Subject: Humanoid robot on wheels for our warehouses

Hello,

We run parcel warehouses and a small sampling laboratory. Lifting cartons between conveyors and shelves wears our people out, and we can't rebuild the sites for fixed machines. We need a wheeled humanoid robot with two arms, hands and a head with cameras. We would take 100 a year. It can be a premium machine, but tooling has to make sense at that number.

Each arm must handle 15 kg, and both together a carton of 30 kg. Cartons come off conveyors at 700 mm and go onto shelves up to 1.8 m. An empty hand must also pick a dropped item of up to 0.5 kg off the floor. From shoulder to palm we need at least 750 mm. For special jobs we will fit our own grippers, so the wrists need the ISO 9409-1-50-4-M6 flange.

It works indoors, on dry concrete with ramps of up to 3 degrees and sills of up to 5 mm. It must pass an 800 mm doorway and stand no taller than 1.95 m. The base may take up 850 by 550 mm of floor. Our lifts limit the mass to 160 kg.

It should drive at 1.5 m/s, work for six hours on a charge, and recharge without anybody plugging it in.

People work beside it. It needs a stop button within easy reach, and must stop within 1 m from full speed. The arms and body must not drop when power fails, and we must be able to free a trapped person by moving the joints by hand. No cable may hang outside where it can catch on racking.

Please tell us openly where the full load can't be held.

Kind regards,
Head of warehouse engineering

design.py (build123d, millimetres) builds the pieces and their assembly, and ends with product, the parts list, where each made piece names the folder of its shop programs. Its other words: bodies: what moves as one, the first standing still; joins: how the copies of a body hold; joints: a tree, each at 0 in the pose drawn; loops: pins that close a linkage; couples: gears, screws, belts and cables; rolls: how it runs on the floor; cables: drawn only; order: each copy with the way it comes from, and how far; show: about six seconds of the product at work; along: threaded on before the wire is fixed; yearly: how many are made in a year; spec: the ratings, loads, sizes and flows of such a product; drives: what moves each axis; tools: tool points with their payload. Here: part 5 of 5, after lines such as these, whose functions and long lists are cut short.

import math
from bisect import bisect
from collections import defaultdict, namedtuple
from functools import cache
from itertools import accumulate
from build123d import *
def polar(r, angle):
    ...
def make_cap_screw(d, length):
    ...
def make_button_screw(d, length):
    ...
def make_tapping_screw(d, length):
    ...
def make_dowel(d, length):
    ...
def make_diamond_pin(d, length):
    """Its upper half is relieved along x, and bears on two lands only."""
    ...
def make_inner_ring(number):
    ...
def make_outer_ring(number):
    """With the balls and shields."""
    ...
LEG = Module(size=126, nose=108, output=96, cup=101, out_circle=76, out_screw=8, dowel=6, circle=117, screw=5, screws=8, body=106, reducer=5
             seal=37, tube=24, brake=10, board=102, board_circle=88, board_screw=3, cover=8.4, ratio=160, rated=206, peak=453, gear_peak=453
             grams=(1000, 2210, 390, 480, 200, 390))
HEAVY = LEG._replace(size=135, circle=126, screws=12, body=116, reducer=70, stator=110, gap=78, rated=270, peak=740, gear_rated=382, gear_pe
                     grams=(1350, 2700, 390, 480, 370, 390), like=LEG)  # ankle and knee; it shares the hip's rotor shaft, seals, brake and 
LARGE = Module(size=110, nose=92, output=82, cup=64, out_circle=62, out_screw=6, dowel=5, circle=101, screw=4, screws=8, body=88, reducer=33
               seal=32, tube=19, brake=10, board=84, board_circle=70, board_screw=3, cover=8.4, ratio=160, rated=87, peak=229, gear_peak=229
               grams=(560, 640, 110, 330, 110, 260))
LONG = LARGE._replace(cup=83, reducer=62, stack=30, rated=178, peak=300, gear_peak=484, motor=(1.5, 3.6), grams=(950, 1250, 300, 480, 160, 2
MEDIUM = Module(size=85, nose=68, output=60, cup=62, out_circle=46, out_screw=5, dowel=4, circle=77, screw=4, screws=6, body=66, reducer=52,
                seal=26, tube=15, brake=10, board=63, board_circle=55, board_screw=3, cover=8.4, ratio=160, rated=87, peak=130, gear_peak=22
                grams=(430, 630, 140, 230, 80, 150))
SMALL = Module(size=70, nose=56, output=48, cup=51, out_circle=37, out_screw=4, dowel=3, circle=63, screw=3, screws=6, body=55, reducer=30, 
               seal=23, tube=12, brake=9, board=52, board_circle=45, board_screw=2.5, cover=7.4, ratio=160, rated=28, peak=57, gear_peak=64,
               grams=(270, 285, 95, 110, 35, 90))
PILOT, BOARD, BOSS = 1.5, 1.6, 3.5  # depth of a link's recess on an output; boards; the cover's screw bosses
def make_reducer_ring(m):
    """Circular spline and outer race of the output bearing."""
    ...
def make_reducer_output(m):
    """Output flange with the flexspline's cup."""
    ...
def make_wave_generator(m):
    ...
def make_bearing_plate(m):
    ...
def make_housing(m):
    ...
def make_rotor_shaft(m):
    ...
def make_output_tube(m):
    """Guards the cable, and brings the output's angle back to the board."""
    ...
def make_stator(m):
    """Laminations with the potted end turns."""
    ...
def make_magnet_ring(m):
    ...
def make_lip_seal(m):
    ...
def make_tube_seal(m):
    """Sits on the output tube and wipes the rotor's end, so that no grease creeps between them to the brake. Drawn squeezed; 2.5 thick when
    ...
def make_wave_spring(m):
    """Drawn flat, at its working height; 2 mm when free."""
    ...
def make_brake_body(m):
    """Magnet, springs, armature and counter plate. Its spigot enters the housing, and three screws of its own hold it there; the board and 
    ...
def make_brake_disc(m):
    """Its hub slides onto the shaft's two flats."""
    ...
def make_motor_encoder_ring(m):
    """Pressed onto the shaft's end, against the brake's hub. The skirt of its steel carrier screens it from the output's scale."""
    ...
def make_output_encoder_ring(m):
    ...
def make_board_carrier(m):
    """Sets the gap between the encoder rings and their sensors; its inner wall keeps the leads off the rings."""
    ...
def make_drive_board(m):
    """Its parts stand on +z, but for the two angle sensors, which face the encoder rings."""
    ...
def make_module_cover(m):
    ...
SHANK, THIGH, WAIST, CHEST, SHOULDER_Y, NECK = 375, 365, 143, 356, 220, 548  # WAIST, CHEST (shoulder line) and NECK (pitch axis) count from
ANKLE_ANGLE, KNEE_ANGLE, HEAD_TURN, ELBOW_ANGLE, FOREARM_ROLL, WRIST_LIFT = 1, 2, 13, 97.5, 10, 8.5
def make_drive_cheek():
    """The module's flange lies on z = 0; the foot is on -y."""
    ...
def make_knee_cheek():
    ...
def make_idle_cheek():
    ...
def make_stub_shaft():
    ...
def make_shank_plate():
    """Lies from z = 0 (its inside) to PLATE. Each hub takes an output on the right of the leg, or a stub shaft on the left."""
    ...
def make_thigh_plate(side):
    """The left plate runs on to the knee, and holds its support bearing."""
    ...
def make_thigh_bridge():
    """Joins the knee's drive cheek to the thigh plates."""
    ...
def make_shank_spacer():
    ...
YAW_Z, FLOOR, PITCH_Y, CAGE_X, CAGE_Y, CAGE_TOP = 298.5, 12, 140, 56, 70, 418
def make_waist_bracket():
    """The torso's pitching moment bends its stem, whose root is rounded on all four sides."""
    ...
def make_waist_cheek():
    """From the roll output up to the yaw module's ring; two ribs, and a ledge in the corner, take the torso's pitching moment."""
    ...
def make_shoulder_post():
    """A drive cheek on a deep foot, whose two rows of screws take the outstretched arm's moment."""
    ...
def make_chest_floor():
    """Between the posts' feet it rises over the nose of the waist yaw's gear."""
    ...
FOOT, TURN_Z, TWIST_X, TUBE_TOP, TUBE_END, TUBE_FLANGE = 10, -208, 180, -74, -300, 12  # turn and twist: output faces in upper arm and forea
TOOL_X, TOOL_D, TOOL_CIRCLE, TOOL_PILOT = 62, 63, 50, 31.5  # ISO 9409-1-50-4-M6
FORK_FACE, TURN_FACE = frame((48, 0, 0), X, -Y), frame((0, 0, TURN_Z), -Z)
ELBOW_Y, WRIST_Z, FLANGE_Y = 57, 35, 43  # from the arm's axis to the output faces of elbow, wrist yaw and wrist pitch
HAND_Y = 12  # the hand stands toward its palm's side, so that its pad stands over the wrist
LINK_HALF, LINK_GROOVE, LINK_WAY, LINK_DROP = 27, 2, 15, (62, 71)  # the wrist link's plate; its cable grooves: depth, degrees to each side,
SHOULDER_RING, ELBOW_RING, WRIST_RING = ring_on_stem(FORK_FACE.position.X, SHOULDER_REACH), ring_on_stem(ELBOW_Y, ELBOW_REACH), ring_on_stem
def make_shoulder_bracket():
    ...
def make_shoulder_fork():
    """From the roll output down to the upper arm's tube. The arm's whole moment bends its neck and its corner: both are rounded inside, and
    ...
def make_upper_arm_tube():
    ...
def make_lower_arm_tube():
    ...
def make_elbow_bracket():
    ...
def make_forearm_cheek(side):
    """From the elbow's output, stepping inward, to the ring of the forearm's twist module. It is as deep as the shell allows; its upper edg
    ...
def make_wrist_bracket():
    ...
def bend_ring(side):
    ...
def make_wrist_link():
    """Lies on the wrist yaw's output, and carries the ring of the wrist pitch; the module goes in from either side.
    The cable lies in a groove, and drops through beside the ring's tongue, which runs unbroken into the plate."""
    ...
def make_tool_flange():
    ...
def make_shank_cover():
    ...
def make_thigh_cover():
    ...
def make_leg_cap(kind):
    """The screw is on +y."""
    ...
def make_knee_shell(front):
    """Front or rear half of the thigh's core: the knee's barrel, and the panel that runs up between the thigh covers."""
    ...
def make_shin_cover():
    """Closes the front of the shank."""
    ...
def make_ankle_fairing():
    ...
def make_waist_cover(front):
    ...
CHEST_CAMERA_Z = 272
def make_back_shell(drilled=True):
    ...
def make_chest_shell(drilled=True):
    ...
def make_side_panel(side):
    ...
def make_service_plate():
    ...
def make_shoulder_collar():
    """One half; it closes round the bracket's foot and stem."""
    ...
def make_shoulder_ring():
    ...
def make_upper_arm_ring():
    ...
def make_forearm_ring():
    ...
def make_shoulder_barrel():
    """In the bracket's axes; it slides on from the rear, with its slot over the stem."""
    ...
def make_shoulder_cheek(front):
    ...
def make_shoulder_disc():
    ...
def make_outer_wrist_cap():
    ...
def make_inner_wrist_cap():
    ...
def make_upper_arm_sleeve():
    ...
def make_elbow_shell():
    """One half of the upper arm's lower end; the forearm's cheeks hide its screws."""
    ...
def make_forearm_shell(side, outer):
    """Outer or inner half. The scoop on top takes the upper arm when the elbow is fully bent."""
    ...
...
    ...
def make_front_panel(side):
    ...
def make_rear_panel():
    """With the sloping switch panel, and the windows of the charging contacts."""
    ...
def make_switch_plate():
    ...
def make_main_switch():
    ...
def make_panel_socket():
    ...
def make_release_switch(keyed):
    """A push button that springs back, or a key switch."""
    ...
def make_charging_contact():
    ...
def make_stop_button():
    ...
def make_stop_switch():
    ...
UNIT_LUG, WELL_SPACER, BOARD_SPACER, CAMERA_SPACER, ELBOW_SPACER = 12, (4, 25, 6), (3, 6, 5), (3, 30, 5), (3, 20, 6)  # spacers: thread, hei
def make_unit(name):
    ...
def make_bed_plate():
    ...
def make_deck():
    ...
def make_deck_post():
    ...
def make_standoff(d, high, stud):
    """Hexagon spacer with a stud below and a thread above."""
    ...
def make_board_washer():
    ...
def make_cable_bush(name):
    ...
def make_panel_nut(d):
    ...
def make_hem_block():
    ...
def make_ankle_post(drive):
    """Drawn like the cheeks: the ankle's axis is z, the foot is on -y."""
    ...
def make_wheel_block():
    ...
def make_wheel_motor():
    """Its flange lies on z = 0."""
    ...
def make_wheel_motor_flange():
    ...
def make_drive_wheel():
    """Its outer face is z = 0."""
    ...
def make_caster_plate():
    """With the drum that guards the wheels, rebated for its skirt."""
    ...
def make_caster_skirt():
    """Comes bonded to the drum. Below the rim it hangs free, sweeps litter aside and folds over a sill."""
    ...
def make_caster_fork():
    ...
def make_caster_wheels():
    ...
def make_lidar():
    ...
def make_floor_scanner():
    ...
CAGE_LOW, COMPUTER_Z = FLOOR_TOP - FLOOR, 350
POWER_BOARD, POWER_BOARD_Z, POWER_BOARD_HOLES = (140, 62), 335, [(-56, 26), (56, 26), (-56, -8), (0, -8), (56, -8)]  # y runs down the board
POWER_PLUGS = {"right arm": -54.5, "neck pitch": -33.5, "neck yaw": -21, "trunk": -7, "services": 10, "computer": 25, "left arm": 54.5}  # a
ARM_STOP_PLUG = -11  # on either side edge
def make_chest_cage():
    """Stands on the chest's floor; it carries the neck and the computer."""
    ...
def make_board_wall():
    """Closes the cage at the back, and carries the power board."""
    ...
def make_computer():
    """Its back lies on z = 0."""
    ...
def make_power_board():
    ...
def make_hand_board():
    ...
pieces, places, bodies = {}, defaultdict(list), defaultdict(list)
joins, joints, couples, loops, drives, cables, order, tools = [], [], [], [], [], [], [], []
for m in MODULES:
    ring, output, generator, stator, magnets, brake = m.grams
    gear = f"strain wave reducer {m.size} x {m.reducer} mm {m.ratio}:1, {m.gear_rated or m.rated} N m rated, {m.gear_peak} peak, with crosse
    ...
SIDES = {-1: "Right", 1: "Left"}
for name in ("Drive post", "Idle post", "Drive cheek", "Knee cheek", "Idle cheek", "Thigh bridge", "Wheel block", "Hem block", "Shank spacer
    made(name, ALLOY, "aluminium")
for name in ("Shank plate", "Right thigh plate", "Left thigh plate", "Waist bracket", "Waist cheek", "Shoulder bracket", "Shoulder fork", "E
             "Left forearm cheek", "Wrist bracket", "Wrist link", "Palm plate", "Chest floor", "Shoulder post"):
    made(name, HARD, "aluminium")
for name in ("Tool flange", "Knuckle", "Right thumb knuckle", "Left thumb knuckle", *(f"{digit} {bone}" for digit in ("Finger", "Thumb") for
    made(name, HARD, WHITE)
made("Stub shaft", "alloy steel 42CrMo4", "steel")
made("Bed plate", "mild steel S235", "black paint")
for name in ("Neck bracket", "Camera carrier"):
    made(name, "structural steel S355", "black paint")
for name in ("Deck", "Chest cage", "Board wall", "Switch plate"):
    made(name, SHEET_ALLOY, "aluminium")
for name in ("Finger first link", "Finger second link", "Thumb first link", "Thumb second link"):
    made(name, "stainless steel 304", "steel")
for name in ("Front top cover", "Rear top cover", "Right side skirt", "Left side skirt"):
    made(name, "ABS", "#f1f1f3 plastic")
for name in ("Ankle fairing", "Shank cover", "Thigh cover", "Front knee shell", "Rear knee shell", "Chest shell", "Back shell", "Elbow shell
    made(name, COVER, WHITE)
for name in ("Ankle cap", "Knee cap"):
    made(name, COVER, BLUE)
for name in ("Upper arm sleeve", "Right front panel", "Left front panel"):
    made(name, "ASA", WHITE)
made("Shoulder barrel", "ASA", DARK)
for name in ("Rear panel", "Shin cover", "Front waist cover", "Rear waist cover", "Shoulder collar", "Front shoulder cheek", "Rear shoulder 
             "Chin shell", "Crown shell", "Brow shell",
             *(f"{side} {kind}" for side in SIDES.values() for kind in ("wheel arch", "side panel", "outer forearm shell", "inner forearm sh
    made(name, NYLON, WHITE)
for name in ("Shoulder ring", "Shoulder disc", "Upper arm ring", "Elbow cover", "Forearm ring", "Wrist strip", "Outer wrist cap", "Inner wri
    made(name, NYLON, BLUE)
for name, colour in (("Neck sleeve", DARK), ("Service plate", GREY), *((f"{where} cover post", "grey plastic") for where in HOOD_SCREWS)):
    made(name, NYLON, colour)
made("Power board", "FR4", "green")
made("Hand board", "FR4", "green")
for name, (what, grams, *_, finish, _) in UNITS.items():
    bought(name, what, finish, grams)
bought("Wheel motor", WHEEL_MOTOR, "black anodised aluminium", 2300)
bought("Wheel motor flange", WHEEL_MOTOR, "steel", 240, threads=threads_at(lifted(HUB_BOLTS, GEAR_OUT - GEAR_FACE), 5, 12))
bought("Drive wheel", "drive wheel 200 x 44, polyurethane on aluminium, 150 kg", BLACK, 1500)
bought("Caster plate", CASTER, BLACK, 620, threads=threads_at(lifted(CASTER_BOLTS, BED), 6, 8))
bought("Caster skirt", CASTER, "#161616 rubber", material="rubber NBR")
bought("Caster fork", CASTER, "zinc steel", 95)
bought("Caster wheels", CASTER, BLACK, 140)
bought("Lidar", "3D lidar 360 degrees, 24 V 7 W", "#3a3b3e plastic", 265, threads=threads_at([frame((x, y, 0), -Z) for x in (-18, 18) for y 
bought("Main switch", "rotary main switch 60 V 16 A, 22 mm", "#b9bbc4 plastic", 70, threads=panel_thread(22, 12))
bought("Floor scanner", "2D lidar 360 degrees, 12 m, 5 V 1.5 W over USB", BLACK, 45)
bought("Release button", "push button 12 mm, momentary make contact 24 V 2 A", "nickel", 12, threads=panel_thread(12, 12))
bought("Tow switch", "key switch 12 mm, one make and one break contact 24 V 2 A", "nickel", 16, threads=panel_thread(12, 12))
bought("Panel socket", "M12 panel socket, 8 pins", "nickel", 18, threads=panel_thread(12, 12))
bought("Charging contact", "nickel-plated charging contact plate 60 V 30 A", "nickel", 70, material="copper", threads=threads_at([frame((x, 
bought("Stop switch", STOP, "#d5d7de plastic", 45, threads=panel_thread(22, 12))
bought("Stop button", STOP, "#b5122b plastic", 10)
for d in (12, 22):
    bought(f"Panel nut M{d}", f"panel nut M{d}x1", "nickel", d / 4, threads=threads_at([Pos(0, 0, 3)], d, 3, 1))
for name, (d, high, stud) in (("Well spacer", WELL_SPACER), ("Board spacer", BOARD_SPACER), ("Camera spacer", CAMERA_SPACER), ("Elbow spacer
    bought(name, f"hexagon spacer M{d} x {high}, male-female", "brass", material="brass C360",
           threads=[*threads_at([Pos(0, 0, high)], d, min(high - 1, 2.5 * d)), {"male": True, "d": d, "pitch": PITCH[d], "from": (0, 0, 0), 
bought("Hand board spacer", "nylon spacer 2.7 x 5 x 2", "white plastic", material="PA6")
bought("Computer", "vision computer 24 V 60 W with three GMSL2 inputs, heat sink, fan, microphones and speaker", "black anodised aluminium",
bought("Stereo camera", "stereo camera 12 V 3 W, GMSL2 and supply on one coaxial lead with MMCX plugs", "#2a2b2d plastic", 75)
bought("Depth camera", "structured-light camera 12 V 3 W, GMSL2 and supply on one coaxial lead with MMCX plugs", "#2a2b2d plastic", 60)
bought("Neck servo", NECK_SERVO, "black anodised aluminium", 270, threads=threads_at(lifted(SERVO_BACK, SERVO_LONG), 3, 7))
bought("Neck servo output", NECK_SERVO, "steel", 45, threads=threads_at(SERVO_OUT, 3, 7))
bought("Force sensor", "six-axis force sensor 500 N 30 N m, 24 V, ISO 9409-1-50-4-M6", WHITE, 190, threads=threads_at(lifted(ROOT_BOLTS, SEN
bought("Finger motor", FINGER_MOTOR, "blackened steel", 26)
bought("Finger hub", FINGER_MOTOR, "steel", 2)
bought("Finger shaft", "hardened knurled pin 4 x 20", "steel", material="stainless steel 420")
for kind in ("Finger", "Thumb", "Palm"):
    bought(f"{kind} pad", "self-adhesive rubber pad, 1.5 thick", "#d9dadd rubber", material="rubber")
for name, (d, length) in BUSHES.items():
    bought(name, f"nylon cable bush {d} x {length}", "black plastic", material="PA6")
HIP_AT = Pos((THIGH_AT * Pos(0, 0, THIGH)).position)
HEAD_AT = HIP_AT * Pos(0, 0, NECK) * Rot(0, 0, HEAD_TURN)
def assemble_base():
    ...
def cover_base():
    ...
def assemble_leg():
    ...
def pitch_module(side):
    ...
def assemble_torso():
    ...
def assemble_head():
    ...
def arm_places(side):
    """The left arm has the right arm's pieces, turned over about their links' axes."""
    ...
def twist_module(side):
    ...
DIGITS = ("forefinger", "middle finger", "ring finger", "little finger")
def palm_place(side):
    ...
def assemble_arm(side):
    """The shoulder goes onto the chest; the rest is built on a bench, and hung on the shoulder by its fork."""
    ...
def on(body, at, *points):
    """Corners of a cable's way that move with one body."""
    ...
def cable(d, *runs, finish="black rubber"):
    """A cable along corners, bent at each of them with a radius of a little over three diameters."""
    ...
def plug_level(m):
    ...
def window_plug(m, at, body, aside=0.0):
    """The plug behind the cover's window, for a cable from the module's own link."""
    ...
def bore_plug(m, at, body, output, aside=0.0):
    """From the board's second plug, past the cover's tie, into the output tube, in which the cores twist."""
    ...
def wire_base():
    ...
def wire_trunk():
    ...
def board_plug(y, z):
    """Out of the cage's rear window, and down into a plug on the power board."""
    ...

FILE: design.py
def wire_head():
    neck, back = HIP_AT * Pos(0, 0, CAGE_TOP), CAGE_X + BENT
    cable(4, board_plug(y := POWER_PLUGS["computer"], 382)[::-1], on("chest", HIP_AT, (back, y, 382)))  # computer
    cable(3, on("chest", HIP_AT, (95, 0, COMPUTER_Z - 45), (95, 0, CHEST_CAMERA_Z + 12.5)))  # chest camera
    cable(3, board_plug(POWER_PLUGS["neck yaw"], 395)[::-1], on("chest", neck, (-8, -3, -23), (-8, -3, 0)))  # neck yaw
    cable(3, board_plug(POWER_PLUGS["neck pitch"], 390)[::-1], on("chest", neck, (0, -2.4, -28), (0, -2.4, 4)), on("neck", HEAD_AT, (0, -2.4, NECK_FOOT), (0, -2.4, -SERVO_D / 2)))  # neck pitch
    for x, (_, _, _, z), y in zip((1.8, -1.8), CAMERAS.values(), (-40, -30)):
        cable(3, on("chest", HIP_AT, (back, 1.2 - 3 * x, 384), (x, 1.2, 384 + 2 * x)), on("chest", neck, (x, 1.2, 4)),
              on("neck", HEAD_AT, (x, 1.2, NECK_FOOT), (x, 1.2, -31), (x, 31, -31), (x, 31, 0), (x, 12, 0)),
              on("head", HEAD_AT, (x, -28, 0), (x, -46 + 2 * x, 0), (40 + 3 * x, -46 + 2 * x, 14), (40 + 3 * x, y - 4, z), (CARRIER_X, y, z)))


def wire_arm(side):
    a, word = arm_places(side), SIDES[side].lower()
    shoulder, upper, lower, forearm, wrist, link, hand = (f"{word} {name}" for name in ("shoulder", "upper arm", "lower arm", "forearm", "wrist", "wrist link", "hand"))
    pitch, roll, turn, elbow, twist, yaw, bend = (pitch_module(side), a.bracket * SHOULDER_RING, a.upper * TURN_FACE, a.elbow * ELBOW_RING, twist_module(side), a.foot * WRIST_RING,
                                                  a.wrist * bend_ring(side))
    y = side * (PITCH_Y + plug_level(LARGE))
    cable(5, board_plug(y, CHEST + 36)[::-1], on("chest", HIP_AT, (-36, y, CHEST + 36)), window_plug(LARGE, pitch, "chest"))
    edge, z = side * POWER_BOARD[0] / 2, POWER_BOARD_Z - ARM_STOP_PLUG
    cable(2, on("chest", HIP_AT, (-67.8, edge - side, z), (-67.8, edge + side * 9, z), (-71, edge + side * 9, z + 22), (-71, y + side * 4, CHEST + 26), (-71, y + side * 4, CHEST + 36),
                (-45, y + side * 4, CHEST + 36)), on("chest", pitch, (46, -side * 4, plug_level(LARGE))), window_plug(LARGE, pitch, "chest", -side * 4), finish="yellow rubber")  # the run and free lines
    cable(5, bore_plug(LARGE, pitch, "chest", shoulder), on(shoulder, a.bracket, (0, 0, 26), (48 + plug_level(LARGE), 0, 28)), window_plug(LARGE, roll, shoulder))
    cable(5, bore_plug(LARGE, roll, shoulder, upper), on(upper, a.upper, (59.5, 0, 0), (52, 0, -68), (19.5, 0, -68), (19.5, 0, TURN_Z + MEDIUM.deck + BOARD)))
    cable(5, bore_plug(MEDIUM, turn, upper, lower), on(lower, a.elbow, (0, 0, 18), (ELBOW_Y + plug_level(MEDIUM), 0, 26)), window_plug(MEDIUM, elbow, lower))
    cable(4, bore_plug(MEDIUM, elbow, lower, forearm), on(forearm, a.cheek, (0, -ELBOW_Y - 7, 0), (68, -ELBOW_Y - 5, 0), (68, -18, 0)), on(forearm, twist, (18, 0, -SMALL.length - 6), (18, 0, -SMALL.deck - BOARD)))
    cable(4, bore_plug(SMALL, twist, forearm, wrist), on(wrist, a.foot, (0, 0, 20), (WRIST_Z + plug_level(SMALL), 0, 43)), window_plug(SMALL, yaw, wrist))
    cable(4, bore_plug(SMALL, yaw, wrist, link), on(link, a.wrist, (0, 0, 45.6), (*polar(LINK_DROP[1] - 1.5, -side * LINK_WAY), 44.5), (72.5, -side * 19, 25)),
          on(link, bend, (33, 0, plug_level(SMALL))), window_plug(SMALL, bend, link))
    cable(3, bore_plug(SMALL, bend, link, hand), on(hand, a.flange, (0, -FLANGE_Y - 6, 0), (49, -FLANGE_Y - 4, 0), (49, HAND_Y - 8, 0), (TOOL_X - 3, HAND_Y - 8, 0)))  # to the force sensor, which passes supply and bus on
    palm, top = palm_place(side), -side * (PALM_PLATE + 2 + BOARD + 1)
    x, z = HAND_BOARD_AT
    cable(3, on(hand, palm, (SENSOR_NOSE - 4, 0, 0), (SENSOR_NOSE + 7.5, 0, 0), (x - 26, top, z), (x - 19, top, z)))
    for v, finish in ((1, "red rubber"), (-1, "black rubber"), (0, "grey rubber")):  # the two leads of each finger motor, and the twin lead of its potentiometer
        for k in range(4):
            inward = side * (k == 0) - side * (k == 3)  # the outer two motors take their leads from the side
            end = [(MOTOR_END + 3 + v, inward * y, WORM_Z) for y in (MOTOR_D / 2 + 4, MOTOR_D / 2)] if inward else [(MOTOR_END - back, v, WORM_Z) for back in (3, 0)]
            lane = z + FINGER_PLUGS[k] - v * (side * inward or side)
            cable(0.9, on(hand, palm, *((x + u - 6 * abs(inward), top, lane) for u in (18, 22))), on(hand, palm * finger_root(k, side), *end), finish=finish)
        cable(0.9, on(hand, palm, (u := x + THUMB_PLUG + v, top, z + 11), (u, top, z + 15), (u, top - side * 8, z + 15)),
              on(hand, palm * thumb_root(side), *((MOTOR_END + 3 + v, 0, WORM_Z + MOTOR_D / 2 + up) for up in (4, 0))), finish=finish)


def lay_cables():
    wire_base()
    wire_trunk()
    wire_head()
    for side in SIDES:
        wire_arm(side)


def both(angles):
    """The same move for the right and the left side."""
    return {f"{word.lower()} {joint}": angle for word in SIDES.values() for joint, angle in angles.items()}


def grasp(share):
    return both({**{name: 60 * share for name in DIGITS}, "thumb": 45 * share})


if __name__ == "__main__":
    assemble_base()
    cover_base()
    assemble_leg()
    assemble_torso()
    assemble_head()
    for side in SIDES:
        assemble_arm(side)
    lay_cables()
    assembly = Compound(children=[
        *[at * make_bed_plate() for at in places["Bed plate"]],  # Bed plate
        *[at * make_hem_block() for at in places["Hem block"]],  # Hem block
        *[at * make_ankle_post(True) for at in places["Drive post"]],  # Drive post
        *[at * make_ankle_post(False) for at in places["Idle post"]],  # Idle post
        *[at * make_wheel_block() for at in places["Wheel block"]],  # Wheel block
        *[at * make_wheel_motor() for at in places["Wheel motor"]],  # Wheel motor
        *[at * make_wheel_motor_flange() for at in places["Wheel motor flange"]],  # Wheel motor flange
        *[at * make_caster_plate() for at in places["Caster plate"]],  # Caster plate
        *[at * make_caster_skirt() for at in places["Caster skirt"]],  # Caster skirt
        *[at * make_caster_fork() for at in places["Caster fork"]],  # Caster fork
        *[at * make_caster_wheels() for at in places["Caster wheels"]],  # Caster wheels
        *[at * make_cable_bush("Bed bush") for at in places["Bed bush"]],  # Bed bush
        *[at * make_floor_scanner() for at in places["Floor scanner"]],  # Floor scanner
        *[at * make_unit("Battery") for at in places["Battery"]],  # Battery
        *[at * make_unit("Main fuse") for at in places["Main fuse"]],  # Main fuse
        *[at * make_unit("Charging diode") for at in places["Charging diode"]],  # Charging diode
        *[at * make_unit("Contactor") for at in places["Contactor"]],  # Contactor
        *[at * make_unit("Safety relay") for at in places["Safety relay"]],  # Safety relay
        *[at * make_unit("Terminal block") for at in places["Terminal block"]],  # Terminal block
        *[at * make_unit("Wheel drive") for at in places["Wheel drive"]],  # Wheel drive
        *[at * make_unit("Brake resistor") for at in places["Brake resistor"]],  # Brake resistor
        *[at * make_deck_post() for at in places["Deck post"]],  # Deck post
        *[at * make_deck() for at in places["Deck"]],  # Deck
        *[at * make_lidar() for at in places["Lidar"]],  # Lidar
        *[at * make_standoff(*WELL_SPACER) for at in places["Well spacer"]],  # Well spacer
        *[at * make_cover_post("Rear") for at in places["Rear cover post"]],  # Rear cover post
        *[at * make_cover_post("Middle") for at in places["Middle cover post"]],  # Middle cover post
        *[at * make_cover_post("Front") for at in places["Front cover post"]],  # Front cover post
        *[at * make_unit("Motion controller") for at in places["Motion controller"]],  # Motion controller
        *[at * make_unit("Converter") for at in places["Converter"]],  # Converter
        *[at * make_unit("Rescue battery") for at in places["Rescue battery"]],  # Rescue battery
        *[at * make_unit("Release relay") for at in places["Release relay"]],  # Release relay
        *[at * make_rear_panel() for at in places["Rear panel"]],  # Rear panel
        *[at * make_switch_plate() for at in places["Switch plate"]],  # Switch plate
        *[at * make_main_switch() for at in places["Main switch"]],  # Main switch
        *[at * make_panel_nut(22) for at in places["Panel nut M22"]],  # Panel nut M22
        *[at * make_panel_socket() for at in places["Panel socket"]],  # Panel socket
        *[at * make_release_switch(False) for at in places["Release button"]],  # Release button
        *[at * make_release_switch(True) for at in places["Tow switch"]],  # Tow switch
        *[at * make_panel_nut(12) for at in places["Panel nut M12"]],  # Panel nut M12
        *[at * make_charging_contact() for at in places["Charging contact"]],  # Charging contact
        *[at * make_top_cover(True) for at in places["Front top cover"]],  # Front top cover
        *[at * make_top_cover(False) for at in places["Rear top cover"]],  # Rear top cover
        *[at * make_side_skirt(-1) for at in places["Right side skirt"]],  # Right side skirt
        *[at * make_front_panel(-1) for at in places["Right front panel"]],  # Right front panel
        *[at * make_wheel_arch(-1) for at in places["Right wheel arch"]],  # Right wheel arch
        *[at * make_drive_wheel() for at in places["Drive wheel"]],  # Drive wheel
        *[at * make_side_skirt(1) for at in places["Left side skirt"]],  # Left side skirt
        *[at * make_front_panel(1) for at in places["Left front panel"]],  # Left front panel
        *[at * make_wheel_arch(1) for at in places["Left wheel arch"]],  # Left wheel arch
        *[at * make_housing(HEAVY) for at in places["Housing 135"]],  # Housing 135
        *[at * make_stator(HEAVY) for at in places["Stator 135"]],  # Stator 135
        *[at * make_magnet_ring(HEAVY) for at in places["Magnet ring 135"]],  # Magnet ring 135
        *[at * make_bearing_plate(HEAVY) for at in places["Bearing plate 135"]],  # Bearing plate 135
        *[at * make_reducer_ring(HEAVY) for at in places["Reducer ring 135"]],  # Reducer ring 135
        *[at * make_reducer_output(HEAVY) for at in places["Reducer output 135"]],  # Reducer output 135
        *[at * make_wave_generator(HEAVY) for at in places["Wave generator 135"]],  # Wave generator 135
        *[at * make_output_tube(HEAVY) for at in places["Output tube 135"]],  # Output tube 135
        *[at * make_housing(LEG) for at in places["Housing 126"]],  # Housing 126
        *[at * make_stator(LEG) for at in places["Stator 126"]],  # Stator 126
        *[at * make_wave_spring(LEG) for at in places["Wave spring 126"]],  # Wave spring 126
        *[at * make_rotor_shaft(LEG) for at in places["Rotor shaft 126"]],  # Rotor shaft 126
        *[at * make_magnet_ring(LEG) for at in places["Magnet ring 126"]],  # Magnet ring 126
        *[at * make_bearing_plate(LEG) for at in places["Bearing plate 126"]],  # Bearing plate 126
        *[at * make_lip_seal(LEG) for at in places["Lip seal 126"]],  # Lip seal 126
        *[at * make_tube_seal(LEG) for at in places["Tube seal 126"]],  # Tube seal 126
        *[at * make_reducer_ring(LEG) for at in places["Reducer ring 126"]],  # Reducer ring 126
        *[at * make_reducer_output(LEG) for at in places["Reducer output 126"]],  # Reducer output 126
        *[at * make_wave_generator(LEG) for at in places["Wave generator 126"]],  # Wave generator 126
        *[at * make_output_tube(LEG) for at in places["Output tube 126"]],  # Output tube 126
        *[at * make_brake_body(LEG) for at in places["Brake 126"]],  # Brake 126
        *[at * make_brake_disc(LEG) for at in places["Brake disc 126"]],  # Brake disc 126
        *[at * make_motor_encoder_ring(LEG) for at in places["Motor encoder ring 126"]],  # Motor encoder ring 126
        *[at * make_output_encoder_ring(LEG) for at in places["Output encoder ring 126"]],  # Output encoder ring 126
        *[at * make_board_carrier(LEG) for at in places["Board carrier 126"]],  # Board carrier 126
        *[at * make_drive_board(LEG) for at in places["Drive board 126"]],  # Drive board 126
        *[at * make_module_cover(LEG) for at in places["Module cover 126"]],  # Module cover 126
        *[at * make_housing(LARGE) for at in places["Housing 110"]],  # Housing 110
        *[at * make_stator(LARGE) for at in places["Stator 110"]],  # Stator 110
        *[at * make_wave_spring(LARGE) for at in places["Wave spring 110"]],  # Wave spring 110
        *[at * make_rotor_shaft(LARGE) for at in places["Rotor shaft 110"]],  # Rotor shaft 110
        *[at * make_magnet_ring(LARGE) for at in places["Magnet ring 110"]],  # Magnet ring 110
        *[at * make_inner_ring("6805") for at in places["Inner ring 6805"]],  # Inner ring 6805
        *[at * make_outer_ring("6805") for at in places["Outer ring 6805"]],  # Outer ring 6805
        *[at * make_bearing_plate(LARGE) for at in places["Bearing plate 110"]],  # Bearing plate 110
        *[at * make_lip_seal(LARGE) for at in places["Lip seal 110"]],  # Lip seal 110
        *[at * make_tube_seal(LARGE) for at in places["Tube seal 110"]],  # Tube seal 110
        *[at * make_reducer_ring(LARGE) for at in places["Reducer ring 110"]],  # Reducer ring 110
        *[at * make_reducer_output(LARGE) for at in places["Reducer output 110"]],  # Reducer output 110
        *[at * make_wave_generator(LARGE) for at in places["Wave generator 110"]],  # Wave generator 110
        *[at * make_output_tube(LARGE) for at in places["Output tube 110"]],  # Output tube 110
        *[at * make_brake_body(LARGE) for at in places["Brake 110"]],  # Brake 110
        *[at * make_brake_disc(LARGE) for at in places["Brake disc 110"]],  # Brake disc 110
        *[at * make_motor_encoder_ring(LARGE) for at in places["Motor encoder ring 110"]],  # Motor encoder ring 110
        *[at * make_output_encoder_ring(LARGE) for at in places["Output encoder ring 110"]],  # Output encoder ring 110
        *[at * make_board_carrier(LARGE) for at in places["Board carrier 110"]],  # Board carrier 110
        *[at * make_drive_board(LARGE) for at in places["Drive board 110"]],  # Drive board 110
        *[at * make_module_cover(LARGE) for at in places["Module cover 110"]],  # Module cover 110
        *[at * make_inner_ring("6806") for at in places["Inner ring 6806"]],  # Inner ring 6806
        *[at * make_outer_ring("6806") for at in places["Outer ring 6806"]],  # Outer ring 6806
        *[at * make_ankle_fairing() for at in places["Ankle fairing"]],  # Ankle fairing
        *[at * make_shank_plate() for at in places["Shank plate"]],  # Shank plate
        *[at * make_shank_spacer() for at in places["Shank spacer"]],  # Shank spacer
        *[at * make_drive_cheek() for at in places["Drive cheek"]],  # Drive cheek
        *[at * make_knee_cheek() for at in places["Knee cheek"]],  # Knee cheek
        *[at * make_thigh_bridge() for at in places["Thigh bridge"]],  # Thigh bridge
        *[at * make_thigh_plate(-1) for at in places["Right thigh plate"]],  # Right thigh plate
        *[at * make_waist_bracket() for at in places["Waist bracket"]],  # Waist bracket
        *[at * make_idle_cheek() for at in places["Idle cheek"]],  # Idle cheek
        *[at * make_thigh_plate(1) for at in places["Left thigh plate"]],  # Left thigh plate
        *[at * make_stub_shaft() for at in places["Stub shaft"]],  # Stub shaft
        *[at * make_knee_shell(True) for at in places["Front knee shell"]],  # Front knee shell
        *[at * make_knee_shell(False) for at in places["Rear knee shell"]],  # Rear knee shell
        *[at * make_thigh_cover() for at in places["Thigh cover"]],  # Thigh cover
        *[at * make_leg_cap("Knee") for at in places["Knee cap"]],  # Knee cap
        *[at * make_shank_cover() for at in places["Shank cover"]],  # Shank cover
        *[at * make_leg_cap("Ankle") for at in places["Ankle cap"]],  # Ankle cap
        *[at * make_shin_cover() for at in places["Shin cover"]],  # Shin cover
        *[at * make_housing(LONG) for at in places["Housing 110L"]],  # Housing 110L
        *[at * make_stator(LONG) for at in places["Stator 110L"]],  # Stator 110L
        *[at * make_rotor_shaft(LONG) for at in places["Rotor shaft 110L"]],  # Rotor shaft 110L
        *[at * make_magnet_ring(LONG) for at in places["Magnet ring 110L"]],  # Magnet ring 110L
        *[at * make_bearing_plate(LONG) for at in places["Bearing plate 110L"]],  # Bearing plate 110L
        *[at * make_wave_generator(LONG) for at in places["Wave generator 110L"]],  # Wave generator 110L
        *[at * make_reducer_ring(LONG) for at in places["Reducer ring 110L"]],  # Reducer ring 110L
        *[at * make_reducer_output(LONG) for at in places["Reducer output 110L"]],  # Reducer output 110L
        *[at * make_output_tube(LONG) for at in places["Output tube 110L"]],  # Output tube 110L
        *[at * make_waist_cheek() for at in places["Waist cheek"]],  # Waist cheek
        *[at * make_waist_cover(True) for at in places["Front waist cover"]],  # Front waist cover
        *[at * make_waist_cover(False) for at in places["Rear waist cover"]],  # Rear waist cover
        *[at * make_chest_floor() for at in places["Chest floor"]],  # Chest floor
        *[at * make_shoulder_post() for at in places["Shoulder post"]],  # Shoulder post

        *[at * make_chest_cage() for at in places["Chest cage"]],  # Chest cage
        *[at * make_neck_servo() for at in places["Neck servo"]],  # Neck servo
        *[at * make_neck_servo_output() for at in places["Neck servo output"]],  # Neck servo output
        *[at * make_board_wall() for at in places["Board wall"]],  # Board wall
        *[at * make_computer() for at in places["Computer"]],  # Computer
        *[at * make_standoff(*CAMERA_SPACER) for at in places["Camera spacer"]],  # Camera spacer
        *[at * make_camera("Stereo camera") for at in places["Stereo camera"]],  # Stereo camera
        *[at * make_standoff(*BOARD_SPACER) for at in places["Board spacer"]],  # Board spacer
        *[at * make_power_board() for at in places["Power board"]],  # Power board
        *[at * make_back_shell() for at in places["Back shell"]],  # Back shell
        *[at * make_stop_switch() for at in places["Stop switch"]],  # Stop switch
        *[at * make_stop_button() for at in places["Stop button"]],  # Stop button
        *[at * make_service_plate() for at in places["Service plate"]],  # Service plate
        *[at * make_chest_shell() for at in places["Chest shell"]],  # Chest shell
        *[at * make_side_panel(-1) for at in places["Right side panel"]],  # Right side panel
        *[at * make_side_panel(1) for at in places["Left side panel"]],  # Left side panel
        *[at * make_neck_bracket() for at in places["Neck bracket"]],  # Neck bracket
        *[at * make_cable_bush("Neck bush") for at in places["Neck bush"]],  # Neck bush
        *[at * make_neck_sleeve() for at in places["Neck sleeve"]],  # Neck sleeve
        *[at * make_camera_carrier() for at in places["Camera carrier"]],  # Camera carrier
        *[at * make_chin_shell() for at in places["Chin shell"]],  # Chin shell
        *[at * make_camera("Depth camera") for at in places["Depth camera"]],  # Depth camera
        *[at * make_brow_shell() for at in places["Brow shell"]],  # Brow shell
        *[at * make_crown_shell() for at in places["Crown shell"]],  # Crown shell
        *[at * make_ear_disc() for at in places["Ear disc"]],  # Ear disc
        *[at * make_shoulder_bracket() for at in places["Shoulder bracket"]],  # Shoulder bracket
        *[at * make_shoulder_collar() for at in places["Shoulder collar"]],  # Shoulder collar
        *[at * make_shoulder_ring() for at in places["Shoulder ring"]],  # Shoulder ring
        *[at * make_shoulder_barrel() for at in places["Shoulder barrel"]],  # Shoulder barrel
        *[at * make_upper_arm_tube() for at in places["Upper arm tube"]],  # Upper arm tube
        *[at * make_shoulder_fork() for at in places["Shoulder fork"]],  # Shoulder fork
        *[at * make_housing(MEDIUM) for at in places["Housing 85"]],  # Housing 85
        *[at * make_stator(MEDIUM) for at in places["Stator 85"]],  # Stator 85
        *[at * make_wave_spring(MEDIUM) for at in places["Wave spring 85"]],  # Wave spring 85
        *[at * make_rotor_shaft(MEDIUM) for at in places["Rotor shaft 85"]],  # Rotor shaft 85
        *[at * make_magnet_ring(MEDIUM) for at in places["Magnet ring 85"]],  # Magnet ring 85
        *[at * make_inner_ring("6804") for at in places["Inner ring 6804"]],  # Inner ring 6804
        *[at * make_outer_ring("6804") for at in places["Outer ring 6804"]],  # Outer ring 6804
        *[at * make_bearing_plate(MEDIUM) for at in places["Bearing plate 85"]],  # Bearing plate 85
        *[at * make_lip_seal(MEDIUM) for at in places["Lip seal 85"]],  # Lip seal 85
        *[at * make_tube_seal(MEDIUM) for at in places["Tube seal 85"]],  # Tube seal 85
        *[at * make_reducer_ring(MEDIUM) for at in places["Reducer ring 85"]],  # Reducer ring 85
        *[at * make_reducer_output(MEDIUM) for at in places["Reducer output 85"]],  # Reducer output 85
        *[at * make_wave_generator(MEDIUM) for at in places["Wave generator 85"]],  # Wave generator 85
        *[at * make_output_tube(MEDIUM) for at in places["Output tube 85"]],  # Output tube 85
        *[at * make_brake_body(MEDIUM) for at in places["Brake 85"]],  # Brake 85
        *[at * make_brake_disc(MEDIUM) for at in places["Brake disc 85"]],  # Brake disc 85
        *[at * make_motor_encoder_ring(MEDIUM) for at in places["Motor encoder ring 85"]],  # Motor encoder ring 85
        *[at * make_output_encoder_ring(MEDIUM) for at in places["Output encoder ring 85"]],  # Output encoder ring 85
        *[at * make_board_carrier(MEDIUM) for at in places["Board carrier 85"]],  # Board carrier 85
        *[at * make_drive_board(MEDIUM) for at in places["Drive board 85"]],  # Drive board 85
        *[at * make_module_cover(MEDIUM) for at in places["Module cover 85"]],  # Module cover 85
        *[at * make_upper_arm_sleeve() for at in places["Upper arm sleeve"]],  # Upper arm sleeve
        *[at * make_lower_arm_tube() for at in places["Lower arm tube"]],  # Lower arm tube
        *[at * make_upper_arm_ring() for at in places["Upper arm ring"]],  # Upper arm ring
        *[at * make_elbow_bracket() for at in places["Elbow bracket"]],  # Elbow bracket
        *[at * make_standoff(*ELBOW_SPACER) for at in places["Elbow spacer"]],  # Elbow spacer
        *[at * make_elbow_shell() for at in places["Elbow shell"]],  # Elbow shell
        *[at * make_forearm_cheek(-1) for at in places["Right forearm cheek"]],  # Right forearm cheek
        *[at * make_forearm_cheek(1) for at in places["Left forearm cheek"]],  # Left forearm cheek
        *[at * make_housing(SMALL) for at in places["Housing 70"]],  # Housing 70
        *[at * make_stator(SMALL) for at in places["Stator 70"]],  # Stator 70
        *[at * make_wave_spring(SMALL) for at in places["Wave spring 70"]],  # Wave spring 70
        *[at * make_rotor_shaft(SMALL) for at in places["Rotor shaft 70"]],  # Rotor shaft 70
        *[at * make_magnet_ring(SMALL) for at in places["Magnet ring 70"]],  # Magnet ring 70
        *[at * make_inner_ring("6803") for at in places["Inner ring 6803"]],  # Inner ring 6803
        *[at * make_outer_ring("6803") for at in places["Outer ring 6803"]],  # Outer ring 6803
        *[at * make_bearing_plate(SMALL) for at in places["Bearing plate 70"]],  # Bearing plate 70
        *[at * make_lip_seal(SMALL) for at in places["Lip seal 70"]],  # Lip seal 70
        *[at * make_tube_seal(SMALL) for at in places["Tube seal 70"]],  # Tube seal 70
        *[at * make_reducer_ring(SMALL) for at in places["Reducer ring 70"]],  # Reducer ring 70
        *[at * make_reducer_output(SMALL) for at in places["Reducer output 70"]],  # Reducer output 70
        *[at * make_wave_generator(SMALL) for at in places["Wave generator 70"]],  # Wave generator 70
        *[at * make_output_tube(SMALL) for at in places["Output tube 70"]],  # Output tube 70
        *[at * make_brake_body(SMALL) for at in places["Brake 70"]],  # Brake 70
        *[at * make_brake_disc(SMALL) for at in places["Brake disc 70"]],  # Brake disc 70
        *[at * make_motor_encoder_ring(SMALL) for at in places["Motor encoder ring 70"]],  # Motor encoder ring 70
        *[at * make_output_encoder_ring(SMALL) for at in places["Output encoder ring 70"]],  # Output encoder ring 70
        *[at * make_board_carrier(SMALL) for at in places["Board carrier 70"]],  # Board carrier 70
        *[at * make_drive_board(SMALL) for at in places["Drive board 70"]],  # Drive board 70
        *[at * make_module_cover(SMALL) for at in places["Module cover 70"]],  # Module cover 70
        *[at * make_forearm_shell(-1, False) for at in places["Right inner forearm shell"]],  # Right inner forearm shell
        *[at * make_elbow_cover() for at in places["Elbow cover"]],  # Elbow cover
        *[at * make_forearm_shell(-1, True) for at in places["Right outer forearm shell"]],  # Right outer forearm shell
        *[at * make_wrist_bracket() for at in places["Wrist bracket"]],  # Wrist bracket
        *[at * make_forearm_ring() for at in places["Forearm ring"]],  # Forearm ring
        *[at * make_wrist_shell() for at in places["Wrist shell"]],  # Wrist shell
        *[at * make_wrist_lid() for at in places["Wrist lid"]],  # Wrist lid
        *[at * make_wrist_link() for at in places["Wrist link"]],  # Wrist link
        *[at * make_wrist_barrel(-1) for at in places["Right wrist barrel"]],  # Right wrist barrel
        *[at * make_inner_wrist_cap() for at in places["Inner wrist cap"]],  # Inner wrist cap
        *[at * make_wrist_top() for at in places["Wrist top"]],  # Wrist top
        *[at * make_wrist_strip() for at in places["Wrist strip"]],  # Wrist strip
        *[at * make_tool_flange() for at in places["Tool flange"]],  # Tool flange
        *[at * make_wrist_cuff() for at in places["Wrist cuff"]],  # Wrist cuff
        *[at * make_outer_wrist_cap() for at in places["Outer wrist cap"]],  # Outer wrist cap
        *[at * make_force_sensor() for at in places["Force sensor"]],  # Force sensor
        *[at * make_palm_plate() for at in places["Palm plate"]],  # Palm plate
        *[at * make_cable_bush("Palm bush") for at in places["Palm bush"]],  # Palm bush
        *[at * make_board_washer() for at in places["Hand board spacer"]],  # Hand board spacer
        *[at * make_hand_board() for at in places["Hand board"]],  # Hand board
        *[at * make_knuckle() for at in places["Knuckle"]],  # Knuckle
        *[at * make_proximal(FINGER) for at in places["Finger proximal"]],  # Finger proximal
        *[at * make_finger_motor() for at in places["Finger motor"]],  # Finger motor
        *[at * make_finger_hub() for at in places["Finger hub"]],  # Finger hub
        *[at * make_finger_shaft() for at in places["Finger shaft"]],  # Finger shaft
        *[at * make_middle(FINGER) for at in places["Finger middle"]],  # Finger middle
        *[at * make_finger_link(FINGER, False) for at in places["Finger first link"]],  # Finger first link
        *[at * make_finger_link(FINGER, True) for at in places["Finger second link"]],  # Finger second link
        *[at * make_distal(FINGER) for at in places["Finger distal"]],  # Finger distal
        *[at * make_finger_pad(FINGER) for at in places["Finger pad"]],  # Finger pad
        *[at * make_hand_shell(-1, False) for at in places["Right palm shell"]],  # Right palm shell
        *[at * make_palm_pad() for at in places["Palm pad"]],  # Palm pad
        *[at * make_hand_shell(-1, True) for at in places["Right back of hand"]],  # Right back of hand
        *[at * make_thumb_knuckle(-1) for at in places["Right thumb knuckle"]],  # Right thumb knuckle
        *[at * make_proximal(THUMB) for at in places["Thumb proximal"]],  # Thumb proximal
        *[at * make_middle(THUMB) for at in places["Thumb middle"]],  # Thumb middle
        *[at * make_finger_link(THUMB, False) for at in places["Thumb first link"]],  # Thumb first link
        *[at * make_finger_link(THUMB, True) for at in places["Thumb second link"]],  # Thumb second link
        *[at * make_distal(THUMB) for at in places["Thumb distal"]],  # Thumb distal
        *[at * make_finger_pad(THUMB) for at in places["Thumb pad"]],  # Thumb pad
        *[at * make_shoulder_cheek(True) for at in places["Front shoulder cheek"]],  # Front shoulder cheek
        *[at * make_shoulder_cheek(False) for at in places["Rear shoulder cheek"]],  # Rear shoulder cheek
        *[at * make_shoulder_disc() for at in places["Shoulder disc"]],  # Shoulder disc
        *[at * make_forearm_shell(1, False) for at in places["Left inner forearm shell"]],  # Left inner forearm shell
        *[at * make_forearm_shell(1, True) for at in places["Left outer forearm shell"]],  # Left outer forearm shell
        *[at * make_wrist_barrel(1) for at in places["Left wrist barrel"]],  # Left wrist barrel
        *[at * make_hand_shell(1, False) for at in places["Left palm shell"]],  # Left palm shell
        *[at * make_hand_shell(1, True) for at in places["Left back of hand"]],  # Left back of hand
        *[at * make_thumb_knuckle(1) for at in places["Left thumb knuckle"]],  # Left thumb knuckle
        *[at * make_button_screw(4, 20) for at in places["Button screw M4x20"]],  # Button screw M4x20
        *[at * make_cap_screw(8, 25) for at in places["Cap screw M8x25"]],  # Cap screw M8x25
        *[at * make_cap_screw(6, 20) for at in places["Cap screw M6x20"]],  # Cap screw M6x20
        *[at * make_cap_screw(6, 16) for at in places["Cap screw M6x16"]],  # Cap screw M6x16
        *[at * make_cap_screw(4, 10) for at in places["Cap screw M4x10"]],  # Cap screw M4x10
        *[at * make_cap_screw(3, 10) for at in places["Cap screw M3x10"]],  # Cap screw M3x10
        *[at * make_tapping_screw(2.9, 13) for at in places["Tapping screw 2.9x13"]],  # Tapping screw 2.9x13
        *[at * make_cap_screw(4, 8) for at in places["Cap screw M4x8"]],  # Cap screw M4x8
        *[at * make_tapping_screw(2.2, 6.5) for at in places["Tapping screw 2.2x6.5"]],  # Tapping screw 2.2x6.5
        *[at * make_cap_screw(3, 6) for at in places["Cap screw M3x6"]],  # Cap screw M3x6
        *[at * make_button_screw(4, 10) for at in places["Button screw M4x10"]],  # Button screw M4x10
        *[at * make_tapping_screw(2.9, 9.5) for at in places["Tapping screw 2.9x9.5"]],  # Tapping screw 2.9x9.5
        *[at * make_cap_screw(5, 25) for at in places["Cap screw M5x25"]],  # Cap screw M5x25
        *[at * make_cap_screw(3, 16) for at in places["Cap screw M3x16"]],  # Cap screw M3x16
        *[at * make_cap_screw(3, 25) for at in places["Cap screw M3x25"]],  # Cap screw M3x25
        *[at * make_cap_screw(4, 25) for at in places["Cap screw M4x25"]],  # Cap screw M4x25
        *[at * make_dowel(5, 10) for at in places["Dowel 5x10"]],  # Dowel 5x10
        *[at * make_cap_screw(3, 8) for at in places["Cap screw M3x8"]],  # Cap screw M3x8
        *[at * make_cap_screw(6, 25) for at in places["Cap screw M6x25"]],  # Cap screw M6x25
        *[at * make_cap_screw(8, 16) for at in places["Cap screw M8x16"]],  # Cap screw M8x16
        *[at * make_button_screw(8, 20) for at in places["Button screw M8x20"]],  # Button screw M8x20
        *[at * make_cap_screw(4, 12) for at in places["Cap screw M4x12"]],  # Cap screw M4x12
        *[at * make_button_screw(3, 8) for at in places["Button screw M3x8"]],  # Button screw M3x8
        *[at * make_cap_screw(4, 30) for at in places["Cap screw M4x30"]],  # Cap screw M4x30
        *[at * make_tapping_screw(2.9, 19) for at in places["Tapping screw 2.9x19"]],  # Tapping screw 2.9x19
        *[at * make_cap_screw(4, 20) for at in places["Cap screw M4x20"]],  # Cap screw M4x20
        *[at * make_cap_screw(8, 22) for at in places["Cap screw M8x22"]],  # Cap screw M8x22
        *[at * make_cap_screw(3, 12) for at in places["Cap screw M3x12"]],  # Cap screw M3x12
        *[at * make_tapping_screw(2.2, 9.5) for at in places["Tapping screw 2.2x9.5"]],  # Tapping screw 2.2x9.5
        *[at * make_dowel(4, 8) for at in places["Dowel 4x8"]],  # Dowel 4x8
        *[at * make_cap_screw(5, 16) for at in places["Cap screw M5x16"]],  # Cap screw M5x16
        *[at * make_cap_screw(4, 16) for at in places["Cap screw M4x16"]],  # Cap screw M4x16
        *[at * make_cap_screw(5, 12) for at in places["Cap screw M5x12"]],  # Cap screw M5x12
        *[at * make_dowel(3, 6) for at in places["Dowel 3x6"]],  # Dowel 3x6
        *[at * make_button_screw(2.5, 12) for at in places["Button screw M2.5x12"]],  # Button screw M2.5x12
        *[at * make_cap_screw(3, 45) for at in places["Cap screw M3x45"]],  # Cap screw M3x45
        *[at * make_cap_screw(2.5, 6) for at in places["Cap screw M2.5x6"]],  # Cap screw M2.5x6
        *[at * make_button_screw(2.5, 10) for at in places["Button screw M2.5x10"]],  # Button screw M2.5x10
        *[at * make_dowel(6, 10) for at in places["Dowel 6x10"]],  # Dowel 6x10
        *[at * make_cap_screw(6, 12) for at in places["Cap screw M6x12"]],  # Cap screw M6x12
        *[at * make_cap_screw(2.5, 8) for at in places["Cap screw M2.5x8"]],  # Cap screw M2.5x8
        *[at * make_dowel(2, 8) for at in places["Finger pin 2x8"]],  # Finger pin 2x8
        *[at * make_dowel(2, 4) for at in places["Finger pin 2x4"]],  # Finger pin 2x4
        *[at * make_dowel(2, 20) for at in places["Finger pin 2x20"]],  # Finger pin 2x20
        *[at * make_dowel(2, 16) for at in places["Finger pin 2x16"]],  # Finger pin 2x16
        *[at * make_tapping_screw(2.2, 13) for at in places["Tapping screw 2.2x13"]],  # Tapping screw 2.2x13
        *[at * make_button_screw(2.5, 8) for at in places["Button screw M2.5x8"]],  # Button screw M2.5x8
        *[at * make_button_screw(2.5, 16) for at in places["Button screw M2.5x16"]],  # Button screw M2.5x16
        *[at * make_cap_screw(2.5, 12) for at in places["Cap screw M2.5x12"]],  # Cap screw M2.5x12
        *[at * make_cap_screw(2.5, 16) for at in places["Cap screw M2.5x16"]],  # Cap screw M2.5x16
        *[at * make_dowel(6, 12) for at in places["Dowel 6x12"]],  # Dowel 6x12
        *[at * make_dowel(6, 16) for at in places["Dowel 6x16"]],  # Dowel 6x16
        *[at * make_diamond_pin(6, 16) for at in places["Diamond pin 6x16"]],  # Diamond pin 6x16
        *[at * make_dowel(6, 20) for at in places["Dowel 6x20"]],  # Dowel 6x20
    ])

product = {
    "name": "Wheeled dual-arm humanoid",
    "yearly": 100,
    "pieces": pieces,
    "bodies": bodies,
    "joins": joins,
    "joints": joints,
    "loops": loops,
    "couples": couples,
    "drives": drives,
    "tools": tools,
    "rolls": {"along": [1, 0, 0], "wheels": [["right wheel", "Drive wheel-1"], ["left wheel", "Drive wheel-2"], ["right castor wheels", "Caster wheels-1"], ["left castor wheels", "Caster wheels-2"]]},
    # 48 V: two packs in parallel, and a block of three fuses. 60 A: two contactors in series and the terminal block; from there 30 A go to the wheel drive (two
    #   motors with their brakes and encoders, and the brake resistor), and 20 A up the trunk (black, 2 x 2.5 mm2, XT30 plugs): ankle, knee, hip, waist roll, waist
    #   yaw, power board, and from it 10 A down each arm. 30 A: the charging contact, behind a diode that keeps it dead off the charger. 15 A: the main switch and
    #   the converter.
    # 24 V, 12 A: the converter, with three fuses of 5 A. The first feeds the controller with its two floor scanners, the lidar, the safety relay and the rescue
    #   battery's charger (2.3 A). With the main switch off, the contactors drop. The second feeds the drive boards' logic and the computer with its fan (3.9 A). The
    #   third, through the relay's delayed contacts, is the brake line (3.8 A): 19 brakes, lifted one after the other (0.2 A to lift, 0.05 to hold), both neck servos,
    #   the force sensors and the hand boards, each with five bridges and five potentiometer inputs for its finger motors (0.1 A each). Both climb in the grey cable (2
    #   x 0.5 mm2, the CAN FD pair, the run and free lines).
    # Stop: each of the back button's two contacts, in series with one of the front button's and one of the pendant's, is a pulsed channel of the relay. The four cores (yellow) carry nothing else, and
    #   have no plug on the way. Within 20 ms its instant contacts drop the run line to all 19 drive boards, the wheel drive's quick-stop input and the controller's stop
    #   input. The joints stand in 0.3 s, the base at 1.3 m/s2 in 1.15 s and 0.9 m. After 1.5 s the delayed contacts drop both contactors and the brake line.
    # 24 V, 5 A, without drive power: the rescue battery, through the release relay. While the release button is held, it feeds the boards' logic, the brake line and
    #   the free line. Each board then shorts its motor's phases, and lifts its brake only while its two encoders show that a hand pushes its joint, which yields slowly.
    #   The tow switch opens the stop loop and lifts both wheel brakes (0.7 A).
    # The bus is closed with 120 ohms in the wheel drive, and with 240 on each hand board: the two arms together are its other end.
    # 12 V and 3.3 V: made on the boards, for gates, processors and encoders. The computer gives the three cameras their 12 V, on their coaxial leads.
    # Each drive board takes both supplies, the brake, run and free lines and the bus in on one side and passes them on at the other. It drives its motor (orange lead) and its
    #   brake (red lead), and reads both encoder rings. The arms have ten cores: four of 0.5 mm2 for 48 V and its return, two of 0.25 for 24 V, and 0.08 for the rest.
    # From board to board run loose ETFE cores, with slack for the joint's twist, tied to the cover and to the next link; they are threaded crimped, and then clipped
    #   into their plugs. A bundle is drawn as one cable, without its plugs, ties and slack
    "cables": cables,
    "order": order,  # screws in metal go in with medium threadlocker, which is not listed as a join
    "show": [
        {"move": {"roll": 300, "neck yaw": -HEAD_TURN, "neck pitch": 20, **both({"shoulder roll": 8, "forearm turn": -100, "wrist pitch": -WRIST_LIFT})}, "seconds": 1.2},
        {"move": {"ankle": 46, "knee": 100, "hip": 54, **both({"elbow": -23, "wrist yaw": 15})}, "seconds": 1.8},
        {"move": {**both({"shoulder roll": 2, "upper arm turn": 10, "shoulder pitch": -4, "elbow": -7, "wrist yaw": 6}), **grasp(0.2)}, "seconds": 0.6},
        {"move": {"ankle": 0, "knee": 8, "hip": 8, "waist yaw": 22, "waist roll": -3, "neck pitch": -10, **both({"shoulder pitch": 6, "elbow": 28, "wrist yaw": -39})}, "seconds": 1.8},
        {"move": {"neck yaw": 25, **both({"shoulder roll": 16, "upper arm turn": 0, "elbow": 20, "wrist yaw": -31, "wrist pitch": -30}), **grasp(0)}, "seconds": 0.7},
    ],
    "spec": {"grams": 140000, "volts": 48, "run_hours": 6, "size": [None, None, 1750]},
}
